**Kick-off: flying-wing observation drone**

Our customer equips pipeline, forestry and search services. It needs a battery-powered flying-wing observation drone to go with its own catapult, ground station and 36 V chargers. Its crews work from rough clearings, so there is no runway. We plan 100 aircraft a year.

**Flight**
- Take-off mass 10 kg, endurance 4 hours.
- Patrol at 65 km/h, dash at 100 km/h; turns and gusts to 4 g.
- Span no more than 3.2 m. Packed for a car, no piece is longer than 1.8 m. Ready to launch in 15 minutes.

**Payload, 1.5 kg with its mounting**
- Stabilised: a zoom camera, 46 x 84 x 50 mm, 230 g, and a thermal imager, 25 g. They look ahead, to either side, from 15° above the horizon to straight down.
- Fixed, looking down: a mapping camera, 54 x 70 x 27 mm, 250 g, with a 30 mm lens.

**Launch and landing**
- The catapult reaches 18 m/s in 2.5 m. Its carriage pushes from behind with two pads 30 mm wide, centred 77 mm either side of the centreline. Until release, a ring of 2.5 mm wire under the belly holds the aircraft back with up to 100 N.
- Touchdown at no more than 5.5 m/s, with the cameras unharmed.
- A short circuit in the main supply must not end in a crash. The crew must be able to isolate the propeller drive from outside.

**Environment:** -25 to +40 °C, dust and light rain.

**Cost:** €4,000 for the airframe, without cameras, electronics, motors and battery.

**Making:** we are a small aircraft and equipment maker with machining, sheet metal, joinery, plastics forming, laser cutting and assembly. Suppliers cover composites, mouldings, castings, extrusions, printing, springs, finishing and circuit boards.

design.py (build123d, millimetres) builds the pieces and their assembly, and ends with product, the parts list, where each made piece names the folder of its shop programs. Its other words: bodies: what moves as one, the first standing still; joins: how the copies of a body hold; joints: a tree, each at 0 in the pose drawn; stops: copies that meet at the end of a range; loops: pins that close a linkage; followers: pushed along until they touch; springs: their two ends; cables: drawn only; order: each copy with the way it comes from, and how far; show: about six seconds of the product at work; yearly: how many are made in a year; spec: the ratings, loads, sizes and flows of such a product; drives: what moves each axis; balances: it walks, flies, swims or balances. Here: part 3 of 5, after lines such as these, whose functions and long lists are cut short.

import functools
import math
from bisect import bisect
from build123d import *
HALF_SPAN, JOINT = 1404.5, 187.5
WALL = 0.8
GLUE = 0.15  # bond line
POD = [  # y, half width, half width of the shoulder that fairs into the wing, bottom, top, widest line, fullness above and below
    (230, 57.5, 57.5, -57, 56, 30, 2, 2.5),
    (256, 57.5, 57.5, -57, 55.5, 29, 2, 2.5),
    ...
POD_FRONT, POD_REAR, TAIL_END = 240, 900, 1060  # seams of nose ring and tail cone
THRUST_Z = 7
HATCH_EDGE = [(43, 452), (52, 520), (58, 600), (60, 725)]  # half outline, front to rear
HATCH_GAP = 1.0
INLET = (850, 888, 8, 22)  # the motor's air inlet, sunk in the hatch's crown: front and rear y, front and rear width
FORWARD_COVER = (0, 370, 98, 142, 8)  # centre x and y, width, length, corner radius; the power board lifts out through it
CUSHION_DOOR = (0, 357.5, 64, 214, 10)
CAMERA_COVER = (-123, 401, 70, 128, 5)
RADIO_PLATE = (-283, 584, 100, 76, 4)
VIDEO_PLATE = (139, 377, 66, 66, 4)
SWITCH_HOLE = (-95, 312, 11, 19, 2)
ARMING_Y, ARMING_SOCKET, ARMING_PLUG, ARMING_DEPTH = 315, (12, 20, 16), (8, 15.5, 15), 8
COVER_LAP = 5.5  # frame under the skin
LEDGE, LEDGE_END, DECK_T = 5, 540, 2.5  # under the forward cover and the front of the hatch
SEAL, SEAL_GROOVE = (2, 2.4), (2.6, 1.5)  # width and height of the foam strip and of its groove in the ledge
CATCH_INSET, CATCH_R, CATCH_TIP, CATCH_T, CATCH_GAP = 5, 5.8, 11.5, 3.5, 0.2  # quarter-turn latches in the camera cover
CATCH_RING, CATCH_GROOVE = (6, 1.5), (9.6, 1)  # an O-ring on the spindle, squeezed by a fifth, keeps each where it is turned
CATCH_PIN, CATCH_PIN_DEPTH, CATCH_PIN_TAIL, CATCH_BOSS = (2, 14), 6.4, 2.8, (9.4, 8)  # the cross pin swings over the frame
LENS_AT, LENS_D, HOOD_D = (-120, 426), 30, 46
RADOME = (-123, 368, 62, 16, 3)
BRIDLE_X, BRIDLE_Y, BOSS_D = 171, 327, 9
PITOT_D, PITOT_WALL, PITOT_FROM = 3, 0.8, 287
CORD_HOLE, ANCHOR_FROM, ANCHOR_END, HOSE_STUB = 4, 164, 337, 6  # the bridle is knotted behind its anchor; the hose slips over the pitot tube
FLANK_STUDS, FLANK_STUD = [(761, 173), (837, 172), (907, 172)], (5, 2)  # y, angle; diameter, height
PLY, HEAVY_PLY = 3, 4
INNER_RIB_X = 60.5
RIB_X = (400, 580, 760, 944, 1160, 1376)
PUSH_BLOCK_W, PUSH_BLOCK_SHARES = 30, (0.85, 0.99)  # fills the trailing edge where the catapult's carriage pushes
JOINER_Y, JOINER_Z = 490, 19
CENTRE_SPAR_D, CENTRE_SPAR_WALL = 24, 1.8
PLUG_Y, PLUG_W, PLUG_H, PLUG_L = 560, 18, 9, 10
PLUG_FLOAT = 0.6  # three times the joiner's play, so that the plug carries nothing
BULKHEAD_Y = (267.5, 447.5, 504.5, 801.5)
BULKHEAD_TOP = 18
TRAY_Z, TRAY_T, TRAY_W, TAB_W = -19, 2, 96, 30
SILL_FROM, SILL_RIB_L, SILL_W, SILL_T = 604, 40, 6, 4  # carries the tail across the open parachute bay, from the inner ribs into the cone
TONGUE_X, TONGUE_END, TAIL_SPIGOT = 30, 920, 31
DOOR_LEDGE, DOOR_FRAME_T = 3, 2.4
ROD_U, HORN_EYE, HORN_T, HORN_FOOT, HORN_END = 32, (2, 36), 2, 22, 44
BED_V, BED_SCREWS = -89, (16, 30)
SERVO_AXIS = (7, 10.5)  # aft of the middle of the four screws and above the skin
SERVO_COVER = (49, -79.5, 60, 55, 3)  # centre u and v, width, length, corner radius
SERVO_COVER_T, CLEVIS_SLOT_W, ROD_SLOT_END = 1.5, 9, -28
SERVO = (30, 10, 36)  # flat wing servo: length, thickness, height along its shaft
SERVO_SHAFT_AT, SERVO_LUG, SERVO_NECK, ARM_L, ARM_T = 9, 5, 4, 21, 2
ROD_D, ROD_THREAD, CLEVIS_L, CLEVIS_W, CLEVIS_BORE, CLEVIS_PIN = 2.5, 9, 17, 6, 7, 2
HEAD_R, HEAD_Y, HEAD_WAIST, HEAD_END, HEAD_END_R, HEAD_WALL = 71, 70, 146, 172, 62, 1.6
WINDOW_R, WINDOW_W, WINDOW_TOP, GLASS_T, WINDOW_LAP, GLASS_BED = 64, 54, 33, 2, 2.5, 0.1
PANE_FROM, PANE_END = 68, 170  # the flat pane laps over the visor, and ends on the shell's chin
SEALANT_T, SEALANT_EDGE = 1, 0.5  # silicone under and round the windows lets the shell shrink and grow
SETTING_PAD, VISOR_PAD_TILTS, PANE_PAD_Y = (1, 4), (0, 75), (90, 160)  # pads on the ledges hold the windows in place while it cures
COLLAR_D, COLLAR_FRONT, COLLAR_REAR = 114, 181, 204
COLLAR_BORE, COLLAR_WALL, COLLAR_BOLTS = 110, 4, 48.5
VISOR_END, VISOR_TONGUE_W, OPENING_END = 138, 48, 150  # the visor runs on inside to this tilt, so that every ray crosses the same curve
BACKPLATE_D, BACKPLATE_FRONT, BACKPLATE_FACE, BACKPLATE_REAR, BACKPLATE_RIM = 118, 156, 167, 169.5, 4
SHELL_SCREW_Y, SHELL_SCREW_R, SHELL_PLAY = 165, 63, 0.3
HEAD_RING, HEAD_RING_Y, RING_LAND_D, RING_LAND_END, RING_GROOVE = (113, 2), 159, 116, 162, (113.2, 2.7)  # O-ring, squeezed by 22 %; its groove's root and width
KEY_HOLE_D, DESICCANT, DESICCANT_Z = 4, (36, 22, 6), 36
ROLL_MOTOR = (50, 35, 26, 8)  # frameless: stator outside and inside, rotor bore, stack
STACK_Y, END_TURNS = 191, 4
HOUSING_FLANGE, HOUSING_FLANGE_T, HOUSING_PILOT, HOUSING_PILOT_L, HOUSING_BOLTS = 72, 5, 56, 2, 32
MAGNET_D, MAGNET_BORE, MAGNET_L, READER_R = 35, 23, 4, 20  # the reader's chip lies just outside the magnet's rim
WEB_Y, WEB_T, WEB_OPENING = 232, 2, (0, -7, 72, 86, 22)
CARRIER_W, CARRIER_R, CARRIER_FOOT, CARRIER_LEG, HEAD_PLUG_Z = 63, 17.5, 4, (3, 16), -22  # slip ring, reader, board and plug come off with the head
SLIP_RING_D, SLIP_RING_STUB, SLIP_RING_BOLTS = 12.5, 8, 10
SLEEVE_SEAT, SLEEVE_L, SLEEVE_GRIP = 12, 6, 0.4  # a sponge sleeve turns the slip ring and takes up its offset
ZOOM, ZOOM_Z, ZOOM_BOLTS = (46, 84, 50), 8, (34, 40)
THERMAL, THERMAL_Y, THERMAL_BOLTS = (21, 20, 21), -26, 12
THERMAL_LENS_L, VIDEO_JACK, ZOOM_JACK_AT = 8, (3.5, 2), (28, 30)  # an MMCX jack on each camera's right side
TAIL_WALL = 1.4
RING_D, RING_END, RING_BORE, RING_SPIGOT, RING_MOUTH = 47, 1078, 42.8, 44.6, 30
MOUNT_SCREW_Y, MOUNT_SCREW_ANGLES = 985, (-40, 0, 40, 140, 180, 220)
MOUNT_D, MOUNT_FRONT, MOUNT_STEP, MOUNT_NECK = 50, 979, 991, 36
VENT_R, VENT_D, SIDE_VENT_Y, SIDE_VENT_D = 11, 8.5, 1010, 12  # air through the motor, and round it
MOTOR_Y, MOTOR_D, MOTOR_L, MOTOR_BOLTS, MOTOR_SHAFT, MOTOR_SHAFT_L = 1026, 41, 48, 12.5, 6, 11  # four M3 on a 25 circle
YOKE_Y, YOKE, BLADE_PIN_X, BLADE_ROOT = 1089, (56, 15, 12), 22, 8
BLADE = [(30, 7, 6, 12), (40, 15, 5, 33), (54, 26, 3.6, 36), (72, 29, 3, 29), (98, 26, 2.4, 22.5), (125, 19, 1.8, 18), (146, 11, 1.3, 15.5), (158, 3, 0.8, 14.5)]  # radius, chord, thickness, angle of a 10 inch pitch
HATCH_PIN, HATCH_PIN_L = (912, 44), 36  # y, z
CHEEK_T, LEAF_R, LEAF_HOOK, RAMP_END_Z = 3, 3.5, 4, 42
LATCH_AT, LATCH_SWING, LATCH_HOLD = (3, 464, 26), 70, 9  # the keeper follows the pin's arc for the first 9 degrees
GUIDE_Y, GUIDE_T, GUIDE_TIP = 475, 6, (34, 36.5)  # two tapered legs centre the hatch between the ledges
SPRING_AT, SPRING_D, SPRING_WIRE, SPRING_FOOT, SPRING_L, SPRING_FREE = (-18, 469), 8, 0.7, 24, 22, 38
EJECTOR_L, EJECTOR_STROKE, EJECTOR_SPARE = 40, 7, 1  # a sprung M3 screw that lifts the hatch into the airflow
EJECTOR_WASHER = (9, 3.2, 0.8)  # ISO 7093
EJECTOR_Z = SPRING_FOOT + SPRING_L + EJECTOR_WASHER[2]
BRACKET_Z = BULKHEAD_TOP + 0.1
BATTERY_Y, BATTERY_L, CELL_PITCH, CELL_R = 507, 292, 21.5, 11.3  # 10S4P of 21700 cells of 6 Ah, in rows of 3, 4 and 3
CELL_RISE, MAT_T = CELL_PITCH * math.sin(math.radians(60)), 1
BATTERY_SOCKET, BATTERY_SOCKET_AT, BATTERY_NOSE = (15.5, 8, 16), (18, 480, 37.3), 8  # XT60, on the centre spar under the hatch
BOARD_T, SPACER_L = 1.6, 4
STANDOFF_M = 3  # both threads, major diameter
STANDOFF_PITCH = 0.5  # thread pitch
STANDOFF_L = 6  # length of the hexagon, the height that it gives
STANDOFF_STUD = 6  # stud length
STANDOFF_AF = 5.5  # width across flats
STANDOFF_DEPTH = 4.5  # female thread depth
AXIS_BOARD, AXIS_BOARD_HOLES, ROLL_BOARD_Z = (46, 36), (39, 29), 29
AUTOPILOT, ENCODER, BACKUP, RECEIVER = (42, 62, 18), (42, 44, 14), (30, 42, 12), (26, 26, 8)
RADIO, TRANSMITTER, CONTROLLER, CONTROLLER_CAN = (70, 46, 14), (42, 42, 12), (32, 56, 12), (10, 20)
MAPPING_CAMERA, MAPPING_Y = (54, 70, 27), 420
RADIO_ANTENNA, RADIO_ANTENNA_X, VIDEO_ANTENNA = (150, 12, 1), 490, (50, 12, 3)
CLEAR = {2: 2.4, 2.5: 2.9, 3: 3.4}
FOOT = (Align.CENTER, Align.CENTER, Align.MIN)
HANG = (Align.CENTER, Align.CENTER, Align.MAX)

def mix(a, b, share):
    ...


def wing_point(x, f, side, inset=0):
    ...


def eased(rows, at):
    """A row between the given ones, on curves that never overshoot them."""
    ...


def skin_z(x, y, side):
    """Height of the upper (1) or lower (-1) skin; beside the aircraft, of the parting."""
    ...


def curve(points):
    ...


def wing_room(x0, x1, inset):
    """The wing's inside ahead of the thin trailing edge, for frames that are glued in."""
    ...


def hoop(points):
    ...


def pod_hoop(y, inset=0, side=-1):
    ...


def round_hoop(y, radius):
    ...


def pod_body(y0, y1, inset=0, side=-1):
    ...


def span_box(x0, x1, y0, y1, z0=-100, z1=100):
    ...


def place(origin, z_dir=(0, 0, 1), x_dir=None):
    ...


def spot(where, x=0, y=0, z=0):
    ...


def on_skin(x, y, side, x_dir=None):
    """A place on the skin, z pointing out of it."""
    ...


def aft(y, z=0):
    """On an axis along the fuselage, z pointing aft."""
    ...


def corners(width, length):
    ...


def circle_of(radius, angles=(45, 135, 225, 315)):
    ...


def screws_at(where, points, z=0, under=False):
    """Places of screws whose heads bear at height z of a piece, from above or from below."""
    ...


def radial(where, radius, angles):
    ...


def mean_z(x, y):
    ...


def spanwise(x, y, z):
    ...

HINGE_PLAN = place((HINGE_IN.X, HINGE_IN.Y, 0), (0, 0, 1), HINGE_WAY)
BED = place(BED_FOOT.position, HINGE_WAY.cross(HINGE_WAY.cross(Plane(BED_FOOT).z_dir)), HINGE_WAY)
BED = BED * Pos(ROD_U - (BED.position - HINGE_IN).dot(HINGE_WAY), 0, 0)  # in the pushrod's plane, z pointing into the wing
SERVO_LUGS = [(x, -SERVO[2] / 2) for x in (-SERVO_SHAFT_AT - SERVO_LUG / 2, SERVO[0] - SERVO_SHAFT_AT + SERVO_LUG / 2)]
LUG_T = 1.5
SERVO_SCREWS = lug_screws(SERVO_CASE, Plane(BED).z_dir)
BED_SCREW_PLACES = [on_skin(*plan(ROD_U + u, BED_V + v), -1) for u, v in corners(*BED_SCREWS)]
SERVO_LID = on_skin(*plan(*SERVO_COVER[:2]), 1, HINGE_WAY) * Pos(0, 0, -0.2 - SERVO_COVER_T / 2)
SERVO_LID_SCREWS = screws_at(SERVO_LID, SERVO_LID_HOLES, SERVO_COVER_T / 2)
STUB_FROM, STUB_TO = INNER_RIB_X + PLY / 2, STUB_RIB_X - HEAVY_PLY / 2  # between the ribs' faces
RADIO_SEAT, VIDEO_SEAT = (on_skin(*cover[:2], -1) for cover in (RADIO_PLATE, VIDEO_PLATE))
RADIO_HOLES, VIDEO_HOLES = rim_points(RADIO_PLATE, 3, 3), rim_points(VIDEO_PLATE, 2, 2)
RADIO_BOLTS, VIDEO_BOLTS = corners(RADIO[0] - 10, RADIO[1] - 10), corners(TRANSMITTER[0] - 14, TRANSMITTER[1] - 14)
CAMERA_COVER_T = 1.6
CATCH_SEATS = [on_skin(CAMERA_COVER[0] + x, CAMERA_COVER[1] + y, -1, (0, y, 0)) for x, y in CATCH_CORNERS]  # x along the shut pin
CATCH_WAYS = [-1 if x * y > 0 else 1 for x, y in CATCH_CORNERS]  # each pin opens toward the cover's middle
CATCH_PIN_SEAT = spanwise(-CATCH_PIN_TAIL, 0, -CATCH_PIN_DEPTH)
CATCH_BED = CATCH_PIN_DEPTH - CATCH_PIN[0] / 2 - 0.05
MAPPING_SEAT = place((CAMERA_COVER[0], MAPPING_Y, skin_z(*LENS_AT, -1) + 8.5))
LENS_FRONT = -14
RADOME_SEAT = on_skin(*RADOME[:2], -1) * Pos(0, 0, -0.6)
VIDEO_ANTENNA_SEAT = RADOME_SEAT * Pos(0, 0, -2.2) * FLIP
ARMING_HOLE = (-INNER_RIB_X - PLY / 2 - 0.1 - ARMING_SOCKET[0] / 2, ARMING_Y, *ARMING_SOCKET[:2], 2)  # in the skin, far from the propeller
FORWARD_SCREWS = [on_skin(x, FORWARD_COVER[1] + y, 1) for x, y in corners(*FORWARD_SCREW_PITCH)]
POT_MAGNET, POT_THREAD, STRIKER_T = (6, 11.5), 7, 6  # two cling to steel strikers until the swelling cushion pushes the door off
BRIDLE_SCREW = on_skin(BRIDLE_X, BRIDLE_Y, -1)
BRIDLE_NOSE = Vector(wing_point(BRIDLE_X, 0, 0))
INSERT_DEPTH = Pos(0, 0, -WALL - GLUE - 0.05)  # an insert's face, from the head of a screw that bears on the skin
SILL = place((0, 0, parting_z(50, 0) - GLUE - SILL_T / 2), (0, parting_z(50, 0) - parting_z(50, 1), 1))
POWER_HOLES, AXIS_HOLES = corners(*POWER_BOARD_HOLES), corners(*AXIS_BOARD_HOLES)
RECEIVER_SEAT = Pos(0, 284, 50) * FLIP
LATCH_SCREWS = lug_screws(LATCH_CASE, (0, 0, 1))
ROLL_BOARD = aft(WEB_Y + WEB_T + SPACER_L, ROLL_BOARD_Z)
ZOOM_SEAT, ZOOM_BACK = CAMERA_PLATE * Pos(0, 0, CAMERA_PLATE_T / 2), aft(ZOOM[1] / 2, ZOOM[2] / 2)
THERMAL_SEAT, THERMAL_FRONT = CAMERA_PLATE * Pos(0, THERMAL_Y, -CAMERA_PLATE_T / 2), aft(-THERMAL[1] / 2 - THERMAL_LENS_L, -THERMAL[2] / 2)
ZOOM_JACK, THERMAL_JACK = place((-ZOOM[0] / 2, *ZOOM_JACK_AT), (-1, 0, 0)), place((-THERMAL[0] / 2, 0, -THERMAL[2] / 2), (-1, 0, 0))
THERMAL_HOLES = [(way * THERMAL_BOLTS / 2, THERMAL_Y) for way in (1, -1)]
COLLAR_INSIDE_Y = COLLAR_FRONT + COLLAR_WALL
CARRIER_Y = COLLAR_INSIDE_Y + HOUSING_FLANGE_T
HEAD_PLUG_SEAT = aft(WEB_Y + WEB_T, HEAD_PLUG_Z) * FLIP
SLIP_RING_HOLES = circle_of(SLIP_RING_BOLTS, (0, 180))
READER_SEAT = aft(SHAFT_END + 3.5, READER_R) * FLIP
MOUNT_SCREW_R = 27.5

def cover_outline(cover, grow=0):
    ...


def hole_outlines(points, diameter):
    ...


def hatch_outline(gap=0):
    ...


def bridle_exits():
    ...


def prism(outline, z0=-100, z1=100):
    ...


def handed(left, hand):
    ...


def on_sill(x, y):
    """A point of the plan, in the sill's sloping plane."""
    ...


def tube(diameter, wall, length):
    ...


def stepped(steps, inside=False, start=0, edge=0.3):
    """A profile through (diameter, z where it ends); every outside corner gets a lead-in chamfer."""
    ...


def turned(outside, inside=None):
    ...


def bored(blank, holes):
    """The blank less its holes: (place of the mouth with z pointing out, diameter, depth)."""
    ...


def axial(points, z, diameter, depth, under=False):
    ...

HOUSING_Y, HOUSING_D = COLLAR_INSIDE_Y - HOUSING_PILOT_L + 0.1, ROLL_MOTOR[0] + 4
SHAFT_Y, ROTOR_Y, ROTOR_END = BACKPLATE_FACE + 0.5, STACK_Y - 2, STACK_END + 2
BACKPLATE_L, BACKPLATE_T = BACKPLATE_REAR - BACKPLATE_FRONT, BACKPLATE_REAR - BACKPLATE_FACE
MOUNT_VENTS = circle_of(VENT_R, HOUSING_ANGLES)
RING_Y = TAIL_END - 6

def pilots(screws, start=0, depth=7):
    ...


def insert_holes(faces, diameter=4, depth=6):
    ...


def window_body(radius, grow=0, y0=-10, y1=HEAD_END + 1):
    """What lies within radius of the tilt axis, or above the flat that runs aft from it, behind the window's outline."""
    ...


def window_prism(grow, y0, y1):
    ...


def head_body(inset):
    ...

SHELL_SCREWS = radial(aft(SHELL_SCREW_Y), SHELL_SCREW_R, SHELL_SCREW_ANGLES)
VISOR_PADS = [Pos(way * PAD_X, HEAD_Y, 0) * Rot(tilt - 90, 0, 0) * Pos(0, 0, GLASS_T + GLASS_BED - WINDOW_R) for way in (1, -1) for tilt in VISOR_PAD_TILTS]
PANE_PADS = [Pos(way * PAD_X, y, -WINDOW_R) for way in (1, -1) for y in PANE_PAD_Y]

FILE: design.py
def make_head_shell():
    seat, land, rear = WINDOW_R - GLASS_T - SEALANT_T, RING_LAND_D + SHELL_PLAY, BACKPLATE_D + SHELL_PLAY
    sunk, edge = SEALANT_T - GLASS_BED, WINDOW_W / 2 + SEALANT_EDGE
    bore = [(land - 3, BACKPLATE_FRONT - 3), (land - 3, BACKPLATE_FRONT), (land, BACKPLATE_FRONT), (land, RING_LAND_END - 1.7), (rear, RING_LAND_END), (rear, HEAD_END + 1)]  # the cone leads the O-ring in
    with BuildPart() as room:
        add(head_body(HEAD_WALL))
        add(span_box(-80, 80, -10, HEAD_RING_Y + 1), mode=Mode.INTERSECT)
        with Locations(aft(BACKPLATE_FRONT - 2)):  # sleeve round the O-ring
            Cylinder(land / 2 + 2.5, 10, align=FOOT, mode=Mode.SUBTRACT)
        add(window_prism(2, -10, HEAD_END) - window_body(seat - 1.4, 3), mode=Mode.SUBTRACT)  # ledge for the glass
        add(window_body(WINDOW_R + 1, -WINDOW_LAP, y1=OPENING_END))
        add(turned(bore).moved(aft(0)))
    with BuildPart() as shell:
        add(head_body(0))
        add(span_box(-WINDOW_W / 2, WINDOW_W / 2, OPENING_END, PANE_END, -WINDOW_R, 0))  # the chin
        add(window_prism(SEALANT_EDGE, -10, HEAD_Y + sunk) - window_body(seat, 1), mode=Mode.SUBTRACT)
        add(span_box(-edge, edge, PANE_FROM - SEALANT_EDGE, HEAD_END + 1, z1=sunk - WINDOW_R), mode=Mode.SUBTRACT)
        add(room.part, mode=Mode.SUBTRACT)
        with Locations(*VISOR_PADS, *PANE_PADS):
            Box(*SETTING_PAD, SEALANT_T, align=FOOT)
        with Locations(*SHELL_SCREWS):
            Cylinder(2.8, 10, align=FOOT, mode=Mode.SUBTRACT)
            Cylinder(CLEAR[2.5] / 2, 6, align=HANG, mode=Mode.SUBTRACT)
    return shell.part


COLLAR_SCREWS = screws_at(aft(COLLAR_FRONT), circle_of(COLLAR_BOLTS), under=True)
COLLAR_INSERTS = [where * Pos(0, 0, -COLLAR_WALL) for where in COLLAR_SCREWS]
SLIP_RING_SCREWS = screws_at(aft(WEB_Y + WEB_T), SLIP_RING_HOLES, 2)
ROLL_BOARD_SCREWS = screws_at(ROLL_BOARD, AXIS_HOLES, BOARD_T)
CARRIER_SCREWS = screws_at(aft(CARRIER_Y + CARRIER_FOOT), circle_of(HOUSING_BOLTS))
DRAIN = place((0, 229, -COLLAR_D / 2 - 3), (0, 0, -1))


def make_nose_ring():
    spigot, bore = COLLAR_BORE / 2 - 0.15, COLLAR_BORE / 2 - 1.8
    with BuildPart() as ring:
        add(Solid.make_loft([round_hoop(COLLAR_REAR + 0.1, COLLAR_D / 2), pod_hoop(POD_FRONT)], ruled=True))
        add(pod_body(POD_FRONT - 2, POD_FRONT + 9, WALL + GLUE))
        with Locations(aft(COLLAR_REAR - 8)):
            Cylinder(spigot, 9, align=FOOT)
        add(Solid.make_loft([round_hoop(COLLAR_REAR - 9, bore), round_hoop(COLLAR_REAR + 3, bore), pod_hoop(WEB_Y, 3)], ruled=True), mode=Mode.SUBTRACT)
        add(Solid.make_loft([pod_hoop(y, 2.6) for y in (WEB_Y + WEB_T, POD_FRONT + 10)], ruled=True), mode=Mode.SUBTRACT)
        with Locations(*COLLAR_INSERTS):
            Cylinder(5.5, WEB_Y + 1 - COLLAR_INSIDE_Y, align=HANG)
        with BuildSketch(DRAIN):  # pad round the drain
            SlotOverall(20, 12, rotation=90)
        extrude(amount=-4.5)
        add(prism(cover_outline(WEB_OPENING), -1, WEB_T + 1).moved(aft(WEB_Y)), mode=Mode.SUBTRACT)
        add(span_box(-PLUG_W / 2 - 4, PLUG_W / 2 + 4, WEB_Y + WEB_T + 1, POD_FRONT + 1, POD[0][3] + 2.1, HEAD_PLUG_Z + PLUG_H / 2 + 3))  # pedestal of the head's socket
        with Locations(HEAD_PLUG_SEAT):
            Box(PLUG_W + 0.2, PLUG_H + 0.2, PLUG_L, align=HANG, mode=Mode.SUBTRACT)
    return bored(ring.part, insert_holes(COLLAR_INSERTS, depth=8) + [(DRAIN, 3, 9)])


def make_slip_ring_carrier():
    with BuildPart() as carrier:
        with BuildSketch(aft(CARRIER_Y)):  # the foot, centred on the roll housing
            Circle(HOUSING_FLANGE / 2)
            Circle(HOUSING_D / 2 + 0.15, mode=Mode.SUBTRACT)
        extrude(amount=CARRIER_FOOT)
        with BuildSketch(aft(CARRIER_Y)):
            with PolarLocations((CARRIER_W - CARRIER_LEG[0]) / 2, 3, angular_range=270):
                Rectangle(*CARRIER_LEG)
        extrude(amount=WEB_Y - CARRIER_Y)
        with BuildSketch(aft(WEB_Y)):
            RectangleRounded(CARRIER_W, CARRIER_W, CARRIER_R)
            with Locations((0, -ROLL_BOARD_Z)):
                RectangleRounded(*AXIS_BOARD, 3)
            with Locations(*circle_of(HOUSING_BOLTS)):  # for the driver, and then for the leads
                Circle(3.5, mode=Mode.SUBTRACT)
        extrude(amount=WEB_T)
        with Locations(*[where * Pos(0, 0, -BOARD_T) for where in ROLL_BOARD_SCREWS]):
            Cylinder(2.5, SPACER_L + 3, align=HANG)
        with Locations(*[where * Pos(0, 0, -2) for where in SLIP_RING_SCREWS]):
            Cylinder(2.5, 6, align=HANG)
        with Locations(READER_SEAT):
            Box(16, 12, 7, align=HANG)
        with Locations(HEAD_PLUG_SEAT):
            Box(PLUG_W + 4, PLUG_H + 5, PLUG_L - 2, align=FOOT)
            Box(PLUG_W + 0.2, PLUG_H + 0.2, PLUG_L, align=FOOT, mode=Mode.SUBTRACT)
        with Locations(aft(WEB_Y)):
            Cylinder(SLIP_RING_D / 2 + 0.15, 16, mode=Mode.SUBTRACT)
    return bored(carrier.part, pilots(ROLL_BOARD_SCREWS + SLIP_RING_SCREWS, 1, 9) + [(where, CLEAR[3], CARRIER_FOOT) for where in CARRIER_SCREWS])


MOUNT_SCREWS = radial(aft(MOUNT_SCREW_Y, THRUST_Z), MOUNT_SCREW_R, MOUNT_SCREW_ANGLES)
CHEEK_X = (INLET[3] + CHEEK_T) / 2

def make_tail_cone():
    y, z = HATCH_PIN
    cheeks = [Pos(way * CHEEK_X, y, z) for way in (1, -1)]
    tongues = [SILL * Pos(on_sill(way * (TONGUE_X + SILL_W / 2), TONGUE_END)) for way in (1, -1)]
    with BuildPart() as room:
        add(pod_body(POD_REAR - 12, TAIL_END + 1, TAIL_WALL + 0.2))
        with Locations(*[where * Pos(0, -3, -LEAF_R - 1) for where in cheeks]):  # blocks for the hatch's pin
            Box(CHEEK_T + 8, 22, 20, align=FOOT, mode=Mode.SUBTRACT)
        with Locations(*[where * Pos(way * 4.5, -12, 0) for where, way in zip(tongues, (1, -1))]):  # sockets for the sill
            Box(20, 29, SILL_T + 5, mode=Mode.SUBTRACT)
        add(span_box(-50, 50, MOUNT_FRONT, MOUNT_STEP + 3), mode=Mode.SUBTRACT)  # seat of the motor mount
    with BuildPart() as spigot:
        add(pod_body(POD_REAR - TAIL_SPIGOT, POD_REAR + 3, WALL + GLUE))
        add(pod_body(POD_REAR - TAIL_SPIGOT - 1, POD_REAR + 4, WALL + GLUE + 1.8), mode=Mode.SUBTRACT)
        with Locations(SILL * Pos(0, POD_REAR, -SILL_T / 2 - GLUE)):
            Box(120, 120, 60, align=HANG, mode=Mode.INTERSECT)
    with BuildPart() as cone:
        add(pod_body(POD_REAR, TAIL_END))
        add(room.part, mode=Mode.SUBTRACT)
        add(spigot.part)
        for d, y0, y1 in ((MOUNT_D + 0.3, MOUNT_FRONT - 1, MOUNT_STEP), (MOUNT_D - 4, MOUNT_STEP, MOUNT_STEP + 4), (RING_SPIGOT + 0.2, RING_Y - 4, TAIL_END + 1)):
            with Locations(aft(y0, THRUST_Z)):
                Cylinder(d / 2, y1 - y0, align=FOOT, mode=Mode.SUBTRACT)
        with Locations(*[where * Pos(0, -4, 0) for where in cheeks]):
            Box(CHEEK_T + 0.6, 20, 24, mode=Mode.SUBTRACT)
        with Locations(*[where * Pos(0, 0.3 - 12, 0) for where in tongues]):
            Box(SILL_W + 2 * GLUE, 24, SILL_T + 2 * GLUE, mode=Mode.SUBTRACT)
        with Locations(*MOUNT_SCREWS):
            Cylinder(3.2, 4, align=FOOT, mode=Mode.SUBTRACT)
            Cylinder(CLEAR[3] / 2, 4, align=HANG, mode=Mode.SUBTRACT)
    return bored(cone.part, [(spanwise(30, y, z), 2.1, 30 + HATCH_PIN_L / 2), (spanwise(0, y, z), 1.6, 30)])  # the pin's bore, and a way to drive it out


def under_hatch(y0, y1):
    return pod_body(y0, y1, WALL + GLUE, 1)


def make_hinge_leaf():
    """The inlet's ramp between two cheeks. Their hooks open aft, so that the hatch leaves its pin once it has swung up."""
    (y, z), (front, rear, _, width) = HATCH_PIN, INLET
    top, end = skin_z(0, front, 1), POD_REAR - 4
    with BuildPart() as duct:
        with BuildSketch(Plane.YZ):
            Polygon((front - 6, top + 2), (front - 6, top - 5), (rear, z - LEAF_R), (end, z - LEAF_R), (end, top + 2), align=None)
        extrude(amount=width / 2 + CHEEK_T, both=True)
        add(under_hatch(front - 10, POD_REAR), mode=Mode.INTERSECT)
    with BuildPart() as leaf:
        with BuildSketch(Plane.YZ):
            with Locations((rear, z)):
                Rectangle(y + LEAF_HOOK - rear, 2 * LEAF_R, align=(Align.MIN, Align.CENTER))
            with Locations((y + LEAF_HOOK, z)):
                SlotCenterToCenter(2 * LEAF_HOOK, 2.3, mode=Mode.SUBTRACT)
        extrude(amount=width / 2 + CHEEK_T, both=True)
        add(duct.part)
        with BuildSketch(Plane.YZ):
            Polygon((front, top), (rear, RAMP_END_Z), (rear, z - 10), (y + 10, z - 10), (y + 10, top), align=None)
        extrude(amount=width / 2, both=True, mode=Mode.SUBTRACT)
    return leaf.part


def make_keeper():
    (x, y, z), (tip_x, tip_z) = LATCH_AT, GUIDE_TIP
    seat = EJECTOR_Z + 3
    leg = [(tip_x + 10, seat + 10), (tip_x + 10, seat), (tip_x, tip_z), (tip_x - 2.5, tip_z), (tip_x - 1, seat - 4), (tip_x - 8, seat)]
    with BuildPart() as keeper:
        add(span_box(SPRING_AT[0] - 6, 12, y - 4, GUIDE_Y + 1, seat))
        with BuildSketch(Plane.YZ.offset(x - ARM_T / 2 - 0.6)):
            with Locations((y + 1, z + ARM_L)):
                Rectangle(14, 12)
            with Locations((y, z)):  # the tongue follows the pin's arc
                Circle(ARM_L - 1.1, mode=Mode.INTERSECT)
            with Locations(Pos(y, z) * Rot(0, 0, LATCH_HOLD) * Pos(0, ARM_L - 1.1)):  # lead-in: the pin draws the hatch down
                Polygon((0, 0), (0, 1), (-5, 1), (-5, -2.4), align=None, mode=Mode.SUBTRACT)
            with Locations((y + 5, z + ARM_L)):
                Rectangle(6, 12)
        extrude(amount=-5)
        with BuildSketch(Plane.XZ.offset(-GUIDE_Y)):
            Polygon(*leg[::-1], *[(-u, v) for u, v in leg], align=None)
        extrude(amount=GUIDE_T, dir=(0, 1, 0))
        add(prism(hatch_outline(-LEDGE - 0.3)), mode=Mode.INTERSECT)
        add(under_hatch(y - 8, GUIDE_Y + GUIDE_T + 2), mode=Mode.INTERSECT)
    return keeper.part


def make_latch_bracket():
    y, bed = BULKHEAD_Y[1], LATCH_AT[2] - SERVO[1] / 2 - 0.1
    (socket_x, socket_y, socket_z), (width, height, length) = BATTERY_SOCKET_AT, BATTERY_SOCKET
    with BuildPart() as bracket:
        add(span_box(SPRING_AT[0] - 7, 46, y - 10, JOINER_Y - CENTRE_SPAR_D / 2 - 0.5, BRACKET_Z, bed))
        add(span_box(socket_x - width / 2, socket_x + 1, socket_y - 6, socket_y + 1, BRACKET_Z, socket_z - height / 2 - 0.1))  # the battery socket's saddle
        add(span_box(socket_x - width / 2, socket_x + width / 2, socket_y, socket_y + length, JOINER_Z, socket_z - height / 2 - 0.1))
        with Locations(spanwise(0, JOINER_Y, JOINER_Z)):
            Cylinder(CENTRE_SPAR_D / 2 + 0.1, 100, mode=Mode.SUBTRACT)
        for way in (1, -1):  # a saddle over the bulkhead
            with Locations((10, y + way * (PLY / 2 + 0.1 + 1), BULKHEAD_TOP + 1)):
                Box(60, 2, 9, align=HANG)
        with Locations(*[where * Pos(0, 0, -LUG_T) for where in LATCH_SCREWS]):
            Box(9, SERVO_LUG - 0.6, 6, align=HANG)
        with Locations((*SPRING_AT, SPRING_FOOT)):
            Cylinder(SPRING_D / 2 + 1, 5, align=HANG)
            Cylinder(SPRING_D / 2 - SPRING_WIRE - 0.3, SPRING_L - EJECTOR_SPARE, align=FOOT)
    return bored(bracket.part, pilots(LATCH_SCREWS, 1) + axial([SPRING_AT], EJECTOR_Z, 3.3, EJECTOR_L))


FORWARD_INSERTS = [where * INSERT_DEPTH for where in FORWARD_SCREWS]


@functools.cache
def deck_room(inset):
    return wing_room(-60, 60, inset).fuse(pod_body(BULKHEAD_Y[0] - 4, LEDGE_END + 6, inset, 1))


def deck_layer(outline, top, bottom):
    """What lies within an outline, between two depths under the skin's outside."""
    with BuildPart() as layer:
        add(prism(outline, 27))
        add(deck_room(top), mode=Mode.INTERSECT)
        add(deck_room(bottom), mode=Mode.SUBTRACT)
    return layer.part


def forward_outline(grow):
    return cover_outline(FORWARD_COVER, grow)


def seal_line(outline, width, end=LEDGE_END):
    """A band along the middle of the ledge under a cover."""
    with BuildSketch() as band:
        add(outline((width - LEDGE) / 2))
        add(outline((-width - LEDGE) / 2), mode=Mode.SUBTRACT)
        Rectangle(200, 2 * end, mode=Mode.INTERSECT)
    return band.sketch


SEAL_FLOOR = WALL + GLUE + SEAL_GROOVE[1]
BRIDLE_WAYS = [on_skin(x - math.copysign(3, x), y, 1) for x, y in bridle_exits()]


def make_deck_frame():
    with BuildSketch() as outline:
        add([forward_outline(COVER_LAP), hatch_outline(COVER_LAP + HATCH_GAP)])
        with Locations((0, HATCH_EDGE[0][1])):
            Rectangle(FORWARD_COVER[2] + 2 * COVER_LAP, 60)
        Rectangle(2 * INNER_RIB_X - PLY - 1, 2 * LEDGE_END, mode=Mode.INTERSECT)
        add([forward_outline(-LEDGE), hatch_outline(-LEDGE)], mode=Mode.SUBTRACT)
    with BuildPart() as frame:
        add(prism(outline.sketch, 27))
        add(deck_room(WALL + GLUE + DECK_T), mode=Mode.SUBTRACT)
        with Locations(*FORWARD_SCREWS):
            Cylinder(4, 7.5, align=HANG)
        with Locations(RECEIVER_SEAT):
            Box(*RECEIVER[:2], 8, align=HANG)
        with Locations(*BRIDLE_WAYS):
            Box(17, 7, 4.6, align=HANG)
        add(deck_room(WALL + GLUE), mode=Mode.INTERSECT)
        for cover in (forward_outline, hatch_outline):
            add(prism(seal_line(cover, SEAL_GROOVE[0], LEDGE_END + 1), 27) - deck_room(SEAL_FLOOR), mode=Mode.SUBTRACT)
        with Locations(*[where * Pos(-math.copysign(2, where.position.X), 0, 1) for where in BRIDLE_WAYS]):  # the bridle passes under the hatch's edge
            Box(16, 3, 4.3, align=HANG, mode=Mode.SUBTRACT)
    return bored(frame.part, insert_holes(FORWARD_INSERTS, 3.5, 8))


def make_seal(cover):
    return deck_layer(seal_line(cover, SEAL[0]), SEAL_FLOOR - SEAL[1], SEAL_FLOOR - 0.02)


def make_door_frame():
    """A ledge for the cushion door, which also stiffens the edges of its opening."""
    width = CUSHION_DOOR[2]
    front, rear = BULKHEAD_Y[0] + PLY / 2 + GLUE, BULKHEAD_Y[1] - PLY / 2 - GLUE
    with BuildPart() as frame:
        add(span_box(-width / 2 - COVER_LAP, width / 2 + COVER_LAP, front, rear, z1=TRAY_Z))
        add(pod_body(front - 4, rear + 4, WALL + GLUE), mode=Mode.INTERSECT)
        add(pod_body(front - 4, rear + 4, WALL + GLUE + DOOR_FRAME_T), mode=Mode.SUBTRACT)
        add(prism(cover_outline((0, (front + rear) / 2, width - 2 * DOOR_LEDGE, rear - front - 2 * DOOR_LEDGE, 8))), mode=Mode.SUBTRACT)
    return frame.part


BED_INSERTS = [where * INSERT_DEPTH for where in BED_SCREW_PLACES]


def make_servo_frame(hand):
    u, v, width, length, radius = SERVO_COVER
    centre, floor = BED * Pos(u - ROD_U, v - BED_V, 0), 2.6
    with BuildPart() as between:  # the height between floor and top ring
        with Locations(centre * Pos(0, 0, floor)):
            Box(width + 20, length + 20, 40, align=FOOT)
        with Locations(SERVO_LID * Pos(0, 0, -2.4)):
            Box(width + 40, length + 40, 40, align=FOOT, mode=Mode.SUBTRACT)
        with Locations(*[where * Pos(0, 0, 5) for where in SERVO_LID_SCREWS]):
            Cylinder(3.2, 50, align=HANG, mode=Mode.SUBTRACT)
        with Locations(*BED_SCREW_PLACES):
            Cylinder(4, SERVO_AXIS[1] - SERVO[1] / 2 - 0.3, align=HANG, mode=Mode.SUBTRACT)
        with Locations(*[where * Pos(0, 0, -LUG_T) for where in SERVO_SCREWS]):
            Box(9, SERVO_LUG - 0.6, 12, align=HANG, mode=Mode.SUBTRACT)
    with BuildPart() as frame:
        add(prism(cover_outline(SERVO_COVER, 4).moved(HINGE_PLAN)))
        add(wing_room(RIB_X[3], RIB_X[4], WALL + GLUE), mode=Mode.INTERSECT)
        add(between.part, mode=Mode.SUBTRACT)
        with Locations(SERVO_LID * Pos(0, 0, -SERVO_COVER_T / 2)):
            Box(width + 0.6, length + 0.6, 10, align=FOOT, mode=Mode.SUBTRACT)
            Box(width - 14, length - 2, 6, mode=Mode.SUBTRACT)
            Box(width - 6, length - 14, 6, mode=Mode.SUBTRACT)
            with Locations((ROD_U - u, length / 2)):
                Box(CLEVIS_SLOT_W, 20, 10, mode=Mode.SUBTRACT)
    return handed(bored(frame.part, pilots(SERVO_LID_SCREWS + SERVO_SCREWS, 1) + insert_holes(BED_INSERTS)), hand)


def plate_frame(cover, seat, holes):
    """A flange inside the skin and a land that comes through it, flat for the plate."""
    x, y, width, length, _ = cover
    x0, x1, middle = x - width / 2 - 10, x + width / 2 + 10, mean_z(x, y)
    with BuildPart() as land:
        add(prism(cover_outline(cover), z1=middle))
        with Locations(seat):
            Box(width + 20, length + 20, 6, align=HANG, mode=Mode.INTERSECT)
    with BuildPart() as frame:
        add(prism(cover_outline(cover, COVER_LAP), z1=middle))
        add(wing_room(x0, x1, WALL + GLUE), mode=Mode.INTERSECT)
        add(wing_room(x0, x1, WALL + GLUE + 1.5), mode=Mode.SUBTRACT)
        add(land.part)
        with BuildSketch(seat):
            RectangleRounded(width - 14, length - 14, 3)
        extrude(amount=12, both=True, mode=Mode.SUBTRACT)
    return bored(frame.part, pilots(screws_at(seat, holes), -1, 9))


def make_radio_frame():
    return plate_frame(RADIO_PLATE, RADIO_SEAT, RADIO_HOLES)


def make_video_frame():
    return plate_frame(VIDEO_PLATE, VIDEO_SEAT, VIDEO_HOLES)


def stub_room(inset):
    return wing_room(-JOINT, -INNER_RIB_X, inset)


def make_camera_frame():
    x, y, width, length, _ = CAMERA_COVER
    with BuildPart() as ramp:  # each shut pin rides up on one
        with BuildSketch(Plane.YZ.offset(CATCH_INSET + 1.5)):
            Polygon((-6, -2), (-6, 1.2 - CATCH_BED), (-2, -CATCH_BED), (2, -CATCH_BED), (6, 1.2 - CATCH_BED), (6, -2), align=None)
        extrude(amount=5.5, dir=(1, 0, 0))
    with BuildPart() as frame:
        add(prism(cover_outline(CAMERA_COVER, COVER_LAP), z1=mean_z(x, y)))
        add(stub_room(4.6), mode=Mode.SUBTRACT)
        add([ramp.part.moved(seat) for seat in CATCH_SEATS])
        add(prism(cover_outline((x, y, width - 2 * CATCH_INSET, length - 2 * CATCH_INSET + 3.5, 4))), mode=Mode.SUBTRACT)
        add(prism(hole_outlines([spot(seat, z=-CATCH_BOSS[1] / 2) for seat in CATCH_SEATS], CATCH_BOSS[0] + 2.4)), mode=Mode.SUBTRACT)
        add(stub_room(WALL + GLUE), mode=Mode.INTERSECT)
        add(prism(cover_outline(CAMERA_COVER, 0.2)) - stub_room(CAMERA_COVER_T + 0.1), mode=Mode.SUBTRACT)
    return frame.part


def make_catch():
    """Its wing lies along -y; the cross pin goes in along x."""
    shoulder, tip = circle_of(CATCH_R, (-21, 201)), [(x, y + 2.5 - CATCH_TIP) for x, y in circle_of(2.5, (-21, 201))]
    with BuildPart() as catch:
        with BuildSketch(Plane.XY.offset(CATCH_GAP)):
            with BuildLine():
                ThreePointArc(shoulder[0], (0, CATCH_R), shoulder[1])
                Line(shoulder[1], tip[1])
                ThreePointArc(tip[1], (0, -CATCH_TIP), tip[0])
                Line(tip[0], shoulder[0])
            make_face()
        extrude(amount=CATCH_T)
        fillet(catch.edges().group_by(Axis.Z)[-1], 1.2)
        with Locations((0, 0, CATCH_GAP + CATCH_GROOVE[1])):
            Cylinder(CATCH_GROOVE[0] / 2, CATCH_GROOVE[1], align=HANG, mode=Mode.SUBTRACT)
            Cylinder(CATCH_RING[0] / 2, CATCH_GAP + CATCH_GROOVE[1] + CATCH_PIN_DEPTH + 2.8, align=HANG)
        chamfer(catch.edges().sort_by(Axis.Z)[0], 0.5)
        with Locations(CATCH_PIN_SEAT):
            Cylinder(CATCH_PIN[0] / 2 + 0.05, CATCH_PIN[1], mode=Mode.SUBTRACT)
    return catch.part


def make_camera_cover():
    bed, footprint = MAPPING_SEAT.position.Z, (*tuple(MAPPING_SEAT.position)[:2], *MAPPING_CAMERA[:2], 4)
    stop = CATCH_PIN[0] / 2 + 0.05
    with BuildPart() as cover:
        add(prism(cover_outline(CAMERA_COVER), z1=mean_z(*CAMERA_COVER[:2])))
        add(stub_room(CAMERA_COVER_T), mode=Mode.SUBTRACT)
        add(prism(cover_outline(footprint) - cover_outline(footprint, -4), z1=bed))  # a level rim for the camera
        with Locations(VIDEO_ANTENNA_SEAT):
            Box(*VIDEO_ANTENNA[:2], 2, align=HANG)
        with Locations(*[seat * Pos(0, 0, -1) for seat in CATCH_SEATS]):
            Cylinder(CATCH_BOSS[0] / 2, CATCH_BOSS[1] - 1, align=HANG)
        with Locations(*[seat * Pos(5 - stop, way * (5 - stop), -CATCH_BED) for seat, way in zip(CATCH_SEATS, CATCH_WAYS)]):  # its two walls stop the pin
            Box(10, 10, 5, align=HANG, mode=Mode.SUBTRACT)
        add(prism(cover_outline(CAMERA_COVER, 0.1)), mode=Mode.INTERSECT)
        add(stub_room(0), mode=Mode.INTERSECT)
        with Locations((*LENS_AT, bed)):
            Hole(LENS_D / 2 + 0.5)
        with BuildSketch(RADOME_SEAT):
            RectangleRounded(RADOME[2] + 0.3, RADOME[3] + 0.3, RADOME[4])
        extrude(amount=3, mode=Mode.SUBTRACT)
    return bored(cover.part, [(where * Pos(0, 0, 1), CATCH_RING[0] + 0.4, CATCH_BOSS[1] + 2) for where in CATCH_SEATS])


def make_lens_hood():
    with BuildPart() as hood:
        with BuildSketch(Plane.XY.offset(MAPPING_SEAT.position.Z + LENS_FRONT - 2)):
            with Locations(LENS_AT):
                Circle(HOOD_D / 2)
                with Locations((-13, -22)):
                    Circle(5)
                Circle(LENS_D / 2 + 0.5, mode=Mode.SUBTRACT)
        extrude(amount=12)
        add(stub_room(-0.1), mode=Mode.SUBTRACT)
        with Locations((*LENS_AT, MAPPING_SEAT.position.Z + LENS_FRONT - 2)):
            Cylinder(HOOD_D / 2 - 4, 3, align=FOOT, mode=Mode.SUBTRACT)
    return hood.part


BRIDLE_INSERT = BRIDLE_SCREW * INSERT_DEPTH
CORD_WAY_Z = skin_z(BRIDLE_X, BRIDLE_Y, 1) - 6


def make_bridle_anchor(hand):
    nose = aft(BRIDLE_NOSE.Y, BRIDLE_NOSE.Z) * Pos(BRIDLE_X, 0, 0)
    with BuildPart() as boss:
        with Locations(nose * Pos(0, 0, -7) * Rot(0, 0, 90)):
            Cylinder(BOSS_D / 2, 15, align=FOOT)
        fillet(boss.edges().sort_by(Axis.Y)[0], 3)
    with BuildPart() as anchor:
        add(span_box(ANCHOR_FROM, STUB_TO - 0.1, POD_FRONT, ANCHOR_END))
        add(wing_room(INNER_RIB_X, JOINT, WALL + GLUE), mode=Mode.INTERSECT)
        add(boss.part)
    cord = [(Pos(BRIDLE_X, BRIDLE_Y, skin_z(BRIDLE_X, BRIDLE_Y, 1)), CORD_HOLE, 7.5), (place((BRIDLE_X, ANCHOR_END, CORD_WAY_Z), (0, 1, 0)), 2.6, ANCHOR_END - BRIDLE_Y)]
    pitot = [(nose * Pos(0, 0, 25), PITOT_D + 0.15, 40)] if hand > 0 else []
    return handed(bored(anchor.part, cord + pitot + insert_holes([BRIDLE_INSERT], depth=6)), hand)


def make_push_block(hand):
    shares, x0 = [mix(*PUSH_BLOCK_SHARES, k / 4) for k in range(5)], STUB_FROM + 0.1
    sections = []
    for x in (x0, x0 + PUSH_BLOCK_W):
        upper, lower = ([wing_point(x, f, side, WALL + 0.1) for f in shares] for side in (1, -1))
        sections.append(Wire([curve(upper), Edge.make_line(upper[-1], lower[-1]), curve(lower[::-1]), Edge.make_line(lower[0], upper[0])]))
    return handed(Solid.make_loft(sections, ruled=True), hand)


# ================================================================ bought pieces
def head_screw(d, length, head_d, head_h, domed=False):
    with BuildPart() as screw:
        Cylinder(d / 2, length, align=HANG)
        Cylinder(head_d / 2, head_h, align=FOOT)
        if domed:
            fillet(screw.edges().sort_by(Axis.Z)[-1], 0.8 * head_h)
        with BuildSketch(Plane.XY.offset(head_h)):
            RegularPolygon(0.33 * d, 6, major_radius=False)
        extrude(amount=-0.55 * head_h, mode=Mode.SUBTRACT)
    return screw.part


def make_cap_screw(d, length):
    return head_screw(d, length, {2: 3.8, 2.5: 4.5, 3: 5.5}[d], d)


def make_button_screw(d, length):
    return head_screw(d, length, *{2.5: (4.7, 1.4), 3: (5.7, 1.65)}[d], domed=True)


def make_pan_screw(length):
    return head_screw(2, length, 4, 1.6, domed=True)


def make_tapping_screw(length):
    return head_screw(2.2, length, 4.2, 1.8, domed=True)


def make_countersunk_screw(d, length):
    return turned([(d, -length), (d, -0.62 * d), (2.24 * d, 0)])


def make_set_screw():
    return turned([(2.3, -5), (3, -4.6), (3, 0)])


def make_dowel(d, length):
    return turned(stepped([(d, length)], edge=0.2))


def make_insert(d):
    return turned([(d + 1, -4), (d + 1, 0)], [(d, -4), (d, 0)])


def make_lock_nut():
    with BuildPart() as nut:
        with BuildSketch():
            RegularPolygon(2.75, 6, major_radius=False)
        extrude(amount=2.4)
        Cylinder(2.6, 4, align=FOOT)
        Hole(1.5)
    return nut.part


def make_door_magnet():
    """A pot magnet on its tapped bush, whose mouth is at z = 0."""
    d, length = POT_MAGNET
    return turned([(d, -length), (d, 0)], [(0, -length), (0, -POT_THREAD), (3, -POT_THREAD), (3, 0)])


def make_flank_stud():
    d, height = FLANK_STUD
    return turned([(d - 0.8, -height), (d, 0)])


def make_large_washer():
    outside, bore, thickness = EJECTOR_WASHER
    return tube(outside, (outside - bore) / 2, thickness)


def make_spacer():
    return tube(4, 0.9, SPACER_L)


def make_standoff_standoff():
    up, down = (Align.CENTER, Align.CENTER, Align.MIN), (Align.CENTER, Align.CENTER, Align.MAX)
    with BuildPart() as standoff:
        Cylinder(0.59 * STANDOFF_AF, STANDOFF_L, align=up)
        chamfer(standoff.edges().filter_by(GeomType.CIRCLE), 0.08 * STANDOFF_AF)  # turned ends, which cut the hexagon's corners
        with BuildSketch():
            RegularPolygon(STANDOFF_AF / 2, 6, major_radius=False, rotation=30)
        extrude(amount=STANDOFF_L, mode=Mode.INTERSECT)
        with Locations((0, 0, STANDOFF_L)):
            Cylinder(STANDOFF_M / 2, STANDOFF_DEPTH, align=down, mode=Mode.SUBTRACT)  # female thread, at its major diameter
        Cylinder(STANDOFF_M / 2 - 0.65 * STANDOFF_PITCH, 1.5 * STANDOFF_PITCH, align=down)  # undercut
        with Locations((0, 0, -1.5 * STANDOFF_PITCH)):
            Cylinder(STANDOFF_M / 2, STANDOFF_STUD - 1.5 * STANDOFF_PITCH, align=down)  # stud
        chamfer(standoff.edges().group_by(Axis.Z)[0], 0.6 * STANDOFF_PITCH)
    return standoff.part


def make_o_ring(bore, cord):
    with BuildPart() as ring:
        Torus((bore + cord) / 2, cord / 2)
    return ring.part


def make_bearing_ring(size, outer):
    bore, outside, width = size
    split = mix(bore, outside, 0.32)
    small, large = (split + 0.1, outside) if outer else (bore, split)
    return turned(stepped([(large, width)]), stepped([(small, width)], inside=True))


def make_roll_stator():
    outside, inside, _, stack = ROLL_MOTOR
    with BuildPart() as stator:
        add(turned([(outside - 3.2, -END_TURNS), (outside - 3.2, 0), (outside, 0), (outside, stack), (outside - 3.2, stack), (outside - 3.2, stack + END_TURNS)],
                   [(inside + 2.6, -END_TURNS), (inside + 2.6, 0), (inside, 0), (inside, stack), (inside + 2.6, stack), (inside + 2.6, stack + END_TURNS)]))
        with Locations((0, 0, -END_TURNS), (0, 0, stack + END_TURNS)):  # between the coils
            with PolarLocations((outside + inside) / 4, 18):
                Box(8, 0.8, 6, mode=Mode.SUBTRACT)
    return stator.part


def make_roll_rotor():
    outside = ROLL_MOTOR[1] - 1.2
    with BuildPart() as rotor:
        add(tube(outside, (outside - ROLL_MOTOR[2]) / 2, ROTOR_END - ROTOR_Y))
        with PolarLocations(outside / 2, 20):  # between the magnets
            Box(4, 0.5, 40, mode=Mode.SUBTRACT)
    return rotor.part


def make_encoder_magnet():
    return tube(MAGNET_D, (MAGNET_D - MAGNET_BORE) / 2, MAGNET_L)


def make_encoder_reader():
    with BuildPart() as reader:
        Box(16, 12, 1.6, align=FOOT)
        Box(5, 5, 2.6, align=FOOT)
    return reader.part


def make_slip_ring_body():
    body = turned([(SLIP_RING_D, -6), (SLIP_RING_D, 0), (26, 0), (26, 2), (SLIP_RING_D, 2), (SLIP_RING_D, 14)], [(SLIP_RING_STUB, -6), (SLIP_RING_STUB, 8), (0, 8), (0, 14)])
    return bored(body, axial(SLIP_RING_HOLES, 2, CLEAR[2], 2))


def make_slip_ring_rotor():
    return turned([(SLIP_RING_STUB - 0.05, -18), (SLIP_RING_STUB - 0.05, 7.95)])


def make_drive_sleeve():
    return tube(SLEEVE_SEAT + SLEEVE_GRIP, (SLEEVE_SEAT - SLIP_RING_STUB) / 2 + SLEEVE_GRIP, SLEEVE_L)


def gimbal_motor_holes(motor, rotor):
    _, length, stator_r, rotor_r, thread = motor
    return axial(circle_of(rotor_r), length, thread, 4.6) if rotor else axial(circle_of(stator_r), 0, thread, 4.6, under=True)


def spigot_profile(spigot, z, way):
    """From its root on the face at z to its chamfered end."""
    d, length = spigot
    return [(d, z), (d, z + way * (length - 0.3)), (d - 0.6, z + way * length)]


def make_gimbal_stator(motor, spigot=None):
    d, length = motor[:2]
    outside = [*(spigot_profile(spigot, 0, -1)[::-1] if spigot else []), (d, 0), (d, 5.5), (d - 5, 5.5), (d - 5, length - 5.05)]
    return bored(turned(outside, [(6, outside[0][1]), (6, length - 5.05)]), gimbal_motor_holes(motor, False))


def make_gimbal_rotor(motor, spigot=None):
    d, length = motor[:2]
    outside = [(d, 6), (d, length - 1), (d - 2, length), *(spigot_profile(spigot, length, 1) if spigot else [])]
    return bored(turned(outside, [(d - 4.9, 6), (d - 4.9, length - 5), (6, length - 5), (6, outside[-1][1])]), gimbal_motor_holes(motor, True))


def video_jack(where):
    return tube(VIDEO_JACK[0], 0.55, VIDEO_JACK[1]).moved(where)


ZOOM_THREADS = axial(corners(*ZOOM_BOLTS), 0, 2, 4, under=True) + [(where, 2, 6) for where in screws_at(ZOOM_BACK, AXIS_HOLES)]
THERMAL_THREADS = axial([(x, 0) for x, _ in THERMAL_HOLES], 0, 2, 4)


def make_zoom_camera():
    width, length, height = ZOOM
    with BuildPart() as camera:
        with Locations((0, 5, 0)):
            Box(width, length - 10, height, align=FOOT)
        chamfer(camera.edges().filter_by(Axis.Y).group_by(Axis.Z)[-1], 4)
        with Locations(aft(-length / 2, height / 2)):
            Cylinder(20, 12, align=FOOT)
            Cone(17, 14, 2, align=FOOT, mode=Mode.SUBTRACT)
        add(video_jack(ZOOM_JACK))
    return bored(camera.part, ZOOM_THREADS)


def make_corrector(size):
    return turned(stepped([size], edge=0.2))


def make_thermal_imager():
    with BuildPart() as imager:
        Box(*THERMAL, align=HANG)
        with Locations(THERMAL_FRONT):
            Cylinder(9, THERMAL_LENS_L + 1, align=FOOT)
            Cone(6, 5, 1.5, align=FOOT, mode=Mode.SUBTRACT)
        add(video_jack(THERMAL_JACK))
    return bored(imager.part, THERMAL_THREADS)


def make_visor():
    with BuildPart() as visor:
        with BuildSketch(Plane.YZ):
            with Locations((HEAD_Y, 0)):
                Circle(WINDOW_R)
                Circle(WINDOW_R - GLASS_T, mode=Mode.SUBTRACT)
                Rectangle(2 * WINDOW_R, 2 * WINDOW_R, rotation=180 + VISOR_END, align=(Align.MIN, Align.MIN), mode=Mode.SUBTRACT)
                Rectangle(2 * WINDOW_R, 2 * WINDOW_R, align=(Align.MIN, Align.MIN), mode=Mode.SUBTRACT)
        extrude(amount=WINDOW_W, both=True)
        add(window_prism(0, -10, HEAD_Y - GLASS_BED) + span_box(-VISOR_TONGUE_W / 2, VISOR_TONGUE_W / 2, HEAD_Y - 1, HEAD_END, z1=0), mode=Mode.INTERSECT)
    return visor.part


def make_belly_pane():
    top = -WINDOW_R - GLASS_BED
    with BuildPart() as pane:
        add(span_box(-WINDOW_W / 2, WINDOW_W / 2, PANE_FROM, PANE_END, top - GLASS_T, top))
    return pane.part


def make_vent_plug():
    """Its head lies on z = 0 and carries the membrane; its shank is 0.3 over the hole."""
    shank, end = KEY_HOLE_D + 0.3, -BACKPLATE_T - 1
    return turned([(shank - 0.8, end), (shank, end + 1), (shank, 0), (2 * KEY_HOLE_D, 0), (2 * KEY_HOLE_D, 2)], [(2, end), (2, 1.7), (0, 1.7), (0, 2)])


def make_desiccant():
    with BuildPart() as sachet:
        Box(*DESICCANT, align=FOOT)
        fillet(sachet.edges().group_by(Axis.Z)[-1] + sachet.edges().filter_by(Axis.Z), 3)
    return sachet.part


MOTOR_THREADS = axial(circle_of(MOTOR_BOLTS), 0, 3, 5.5, under=True)


def make_motor_stator():
    body = turned([(MOTOR_D - 4, 0), (MOTOR_D, 2), (MOTOR_D, 6), (MOTOR_D - 6, 6), (MOTOR_D - 6, MOTOR_L - 12), (12, MOTOR_L - 12), (12, MOTOR_L - 6.05)])
    return bored(body, MOTOR_THREADS + axial(MOUNT_VENTS, 0, VENT_D, MOTOR_L, under=True))


def make_motor_rotor():
    end = MOTOR_L + MOTOR_SHAFT_L
    with BuildPart() as rotor:
        add(turned([(MOTOR_D, 6.5), (MOTOR_D, MOTOR_L - 3), (MOTOR_D - 8, MOTOR_L), (MOTOR_SHAFT, MOTOR_L), (MOTOR_SHAFT, end)], [(MOTOR_D - 5.9, 6.5), (MOTOR_D - 5.9, MOTOR_L - 6), (0, MOTOR_L - 6), (0, end)]))
        with Locations((0, 0, MOTOR_L)):  # cooling holes
            with PolarLocations(VENT_R, 6):
                Hole(3.5, 6)
        with Locations((0.5 - MOTOR_SHAFT / 2 - 2, 0, MOTOR_L + 3)):  # flat for the set screw
            Box(4, MOTOR_SHAFT, MOTOR_SHAFT_L, align=FOOT, mode=Mode.SUBTRACT)
    return rotor.part

def make_blade():
    """About its pivot: x outward, y round the disc, z aft."""
    sections = []
    for k in range(17):
        radius, chord, thick, pitch = eased(BLADE, mix(BLADE[0][0], BLADE[-1][0], k / 16))
        section = Pos(radius - BLADE_PIN_X, 0, 0) * Rot(pitch, 0, 0)
        sections.append(hoop([spot(section, 0, chord / 2 * y, thick / 2 * z) for y, z in circle_of(1, range(0, 360, 30))]))
    with BuildPart() as blade:
        with BuildSketch(Plane.XZ):
            Circle(BLADE_ROOT / 2)
            Rectangle(BLADE[0][0] - BLADE_PIN_X + 1, BLADE_ROOT, align=(Align.MIN, Align.CENTER))
        extrude(amount=BLADE_ROOT / 2, both=True)
        chamfer(blade.edges().group_by(Axis.Y)[0] + blade.edges().group_by(Axis.Y)[-1], 1.1)
        add(Solid.make_loft(sections))
        with Locations(Rot(90, 0, 0)):
            Cylinder(1.55, 2 * BLADE_ROOT, mode=Mode.SUBTRACT)
    return blade.part


def make_servo_case():
    """z is the shaft, which leaves the case at z = 0."""
    with BuildPart() as case:
        with Locations((SERVO[0] / 2 - SERVO_SHAFT_AT, 0, 0)):
            Box(*SERVO, align=HANG)
        chamfer(case.edges().filter_by(Axis.Z), 1)
        with Locations(*[(x, 0, z) for x, z in SERVO_LUGS]):
            Box(SERVO_LUG + 0.2, LUG_T, 9)
            Cylinder(CLEAR[2] / 2, LUG_T, rotation=(90, 0, 0), mode=Mode.SUBTRACT)
        Cylinder(2.55, 6, align=HANG, mode=Mode.SUBTRACT)
    return case.part


def make_servo_output():
    """The 25-tooth spline with its arm, which lies along x."""
    with BuildPart() as output:
        with BuildSketch(Plane.XY.offset(-ARM_T / 2)):
            Polygon((0, -3.5), (ARM_L, -2.5), (ARM_L, 2.5), (0, 3.5), align=None)
            Circle(4)
            with Locations((ARM_L, 0)):
                Circle(2.5)
                Circle(CLEVIS_PIN / 2 + 0.025, mode=Mode.SUBTRACT)
        extrude(amount=ARM_T)
        Cylinder(4, SERVO_NECK + ARM_T / 2 - 0.1, align=HANG)
        Cylinder(2.5, SERVO_NECK + ARM_T / 2 + 5.95, align=HANG)
    return output.part


CLEVIS_THREAD = [(Pos(0, 0, CLEVIS_L), ROD_D, CLEVIS_BORE)]


def make_clevis():
    """About its pin, which lies along x; the rod leaves along z."""
    with BuildPart() as clevis:
        with BuildSketch(Plane.YZ):
            with Locations((0, 3.5)):
                SlotCenterToCenter(7, 4.4, rotation=90)
        extrude(amount=CLEVIS_W / 2, both=True)
        with Locations((0, 0, 7)):
            Cylinder(2.1, CLEVIS_L - 7, align=FOOT)
            Box(ARM_T + 0.2, 6, 12, align=HANG, mode=Mode.SUBTRACT)
        Cylinder(CLEVIS_PIN / 2, 2 * CLEVIS_W, rotation=(0, 90, 0), mode=Mode.SUBTRACT)
    return bored(clevis.part, CLEVIS_THREAD)


def plug_nose(grow):
    with BuildSketch() as nose:
        Rectangle(PLUG_W - 4 + 2 * grow, PLUG_H - 4 + 2 * grow)
        chamfer(nose.vertices().group_by(Axis.X)[-1], 1.5)  # the key
    return nose.sketch


def make_plug():
    with BuildPart() as plug:
        Box(PLUG_W, PLUG_H, PLUG_L, align=FOOT)
        extrude(plug_nose(0), -6)
    return plug.part


def make_socket():
    with BuildPart() as socket:
        Box(PLUG_W, PLUG_H, PLUG_L, align=HANG)
        extrude(plug_nose(PLUG_FLOAT), -6.5, mode=Mode.SUBTRACT)
    return socket.part


def unit(size, threads=()):
    """A cased unit standing on z = 0, with a plain socket in each end."""
    with BuildPart() as case:
        extrude(cover_outline((0, 0, *size[:2], 3)), size[2])
        with Locations(*[(0, way * size[1] / 2, size[2] / 2) for way in (1, -1)]):
            Box(size[0] / 2, 4, size[2] / 2.5, mode=Mode.SUBTRACT)
    return bored(case.part, threads)


RADIO_THREADS, VIDEO_THREADS = axial(RADIO_BOLTS, 0, 2, 5, under=True), axial(VIDEO_BOLTS, 0, 2, 5, under=True)


def make_motor_controller():
    d, length = CONTROLLER_CAN
    with BuildPart() as controller:
        add(unit(CONTROLLER))
        with Locations(*[aft(0, CONTROLLER[2] - 3) * Pos(way * (CONTROLLER[0] + d - 3) / 2, 0, 0) for way in (1, -1)]):  # input capacitors
            Cylinder(d / 2, length, align=FOOT)
    return controller.part


def make_antenna(size):
    with BuildPart() as antenna:
        extrude(cover_outline((0, 0, *size[:2], 1)), size[2])
    return antenna.part


def make_mapping_camera():
    lens = Vector(*LENS_AT) - MAPPING_SEAT.position
    with BuildPart() as camera:
        add(unit(MAPPING_CAMERA))
        with Locations((lens.X, lens.Y, 0)):
            Cylinder(LENS_D / 2, -LENS_FRONT, align=HANG)
        with Locations((lens.X, lens.Y, LENS_FRONT)):
            Cone(LENS_D / 2 - 3, LENS_D / 2 - 6, 2, align=FOOT, mode=Mode.SUBTRACT)
    return camera.part


def make_main_switch():
    with BuildPart() as switch:
        extrude(cover_outline((0, 0, SWITCH_HOLE[2] + 4, SWITCH_HOLE[3] + 4, 2)), 1.5)
        Box(SWITCH_HOLE[2] - 4, SWITCH_HOLE[3] - 6, 8, align=HANG)
        with Locations((0, 2, 0)):
            Box(4, 4, 3.5, align=FOOT)
    return switch.part


def make_arming_socket():
    with BuildPart() as socket:
        extrude(cover_outline((0, 0, *ARMING_HOLE[2:])), -ARMING_SOCKET[2])
        Box(*ARMING_PLUG[:2], ARMING_DEPTH, align=HANG, mode=Mode.SUBTRACT)
    return socket.part


def make_arming_plug():
    width, length, height = ARMING_PLUG
    with BuildPart() as plug:
        with Locations((0, 0, -ARMING_DEPTH)):
            Box(width, length, height, align=FOOT)
        fillet(plug.edges().group_by(Axis.Z)[-1], 1.5)
        with Locations(*[(way * (width / 2 + 2), 0, (height - ARMING_DEPTH) / 2 - 0.5) for way in (1, -1)]):  # finger grooves
            Cylinder(3, 2 * length, rotation=(90, 0, 0), mode=Mode.SUBTRACT)
    return plug.part


def battery_nose():
    with BuildSketch() as nose:
        Rectangle(BATTERY_SOCKET[0] - 2, BATTERY_SOCKET[1] - 2)
        chamfer(nose.vertices().group_by(Axis.X)[-1], 2)  # the key
    return nose.sketch


def make_battery_socket():
    with BuildPart() as socket:
        Box(*BATTERY_SOCKET, align=HANG)
        extrude(battery_nose(), -BATTERY_NOSE, mode=Mode.SUBTRACT)
    return socket.part


def make_battery_plug():
    with BuildPart() as plug:
        Box(*BATTERY_SOCKET[:2], BATTERY_NOSE, align=FOOT)
        extrude(battery_nose(), -BATTERY_NOSE)
    return plug.part


def battery_outline(radius, drop=0):
    half = [(CELL_PITCH, -CELL_RISE - drop), (1.5 * CELL_PITCH, 0), (CELL_PITCH, CELL_RISE)]
    with BuildSketch(Plane.XZ) as outline:
        Polygon(*half, *[(-x, z) for x, z in half[::-1]], align=None)
        offset(amount=radius)
    return outline.sketch


def make_battery():
    with BuildPart() as battery:
        extrude(battery_outline(CELL_R), BATTERY_L, dir=(0, 1, 0))
    return battery.part
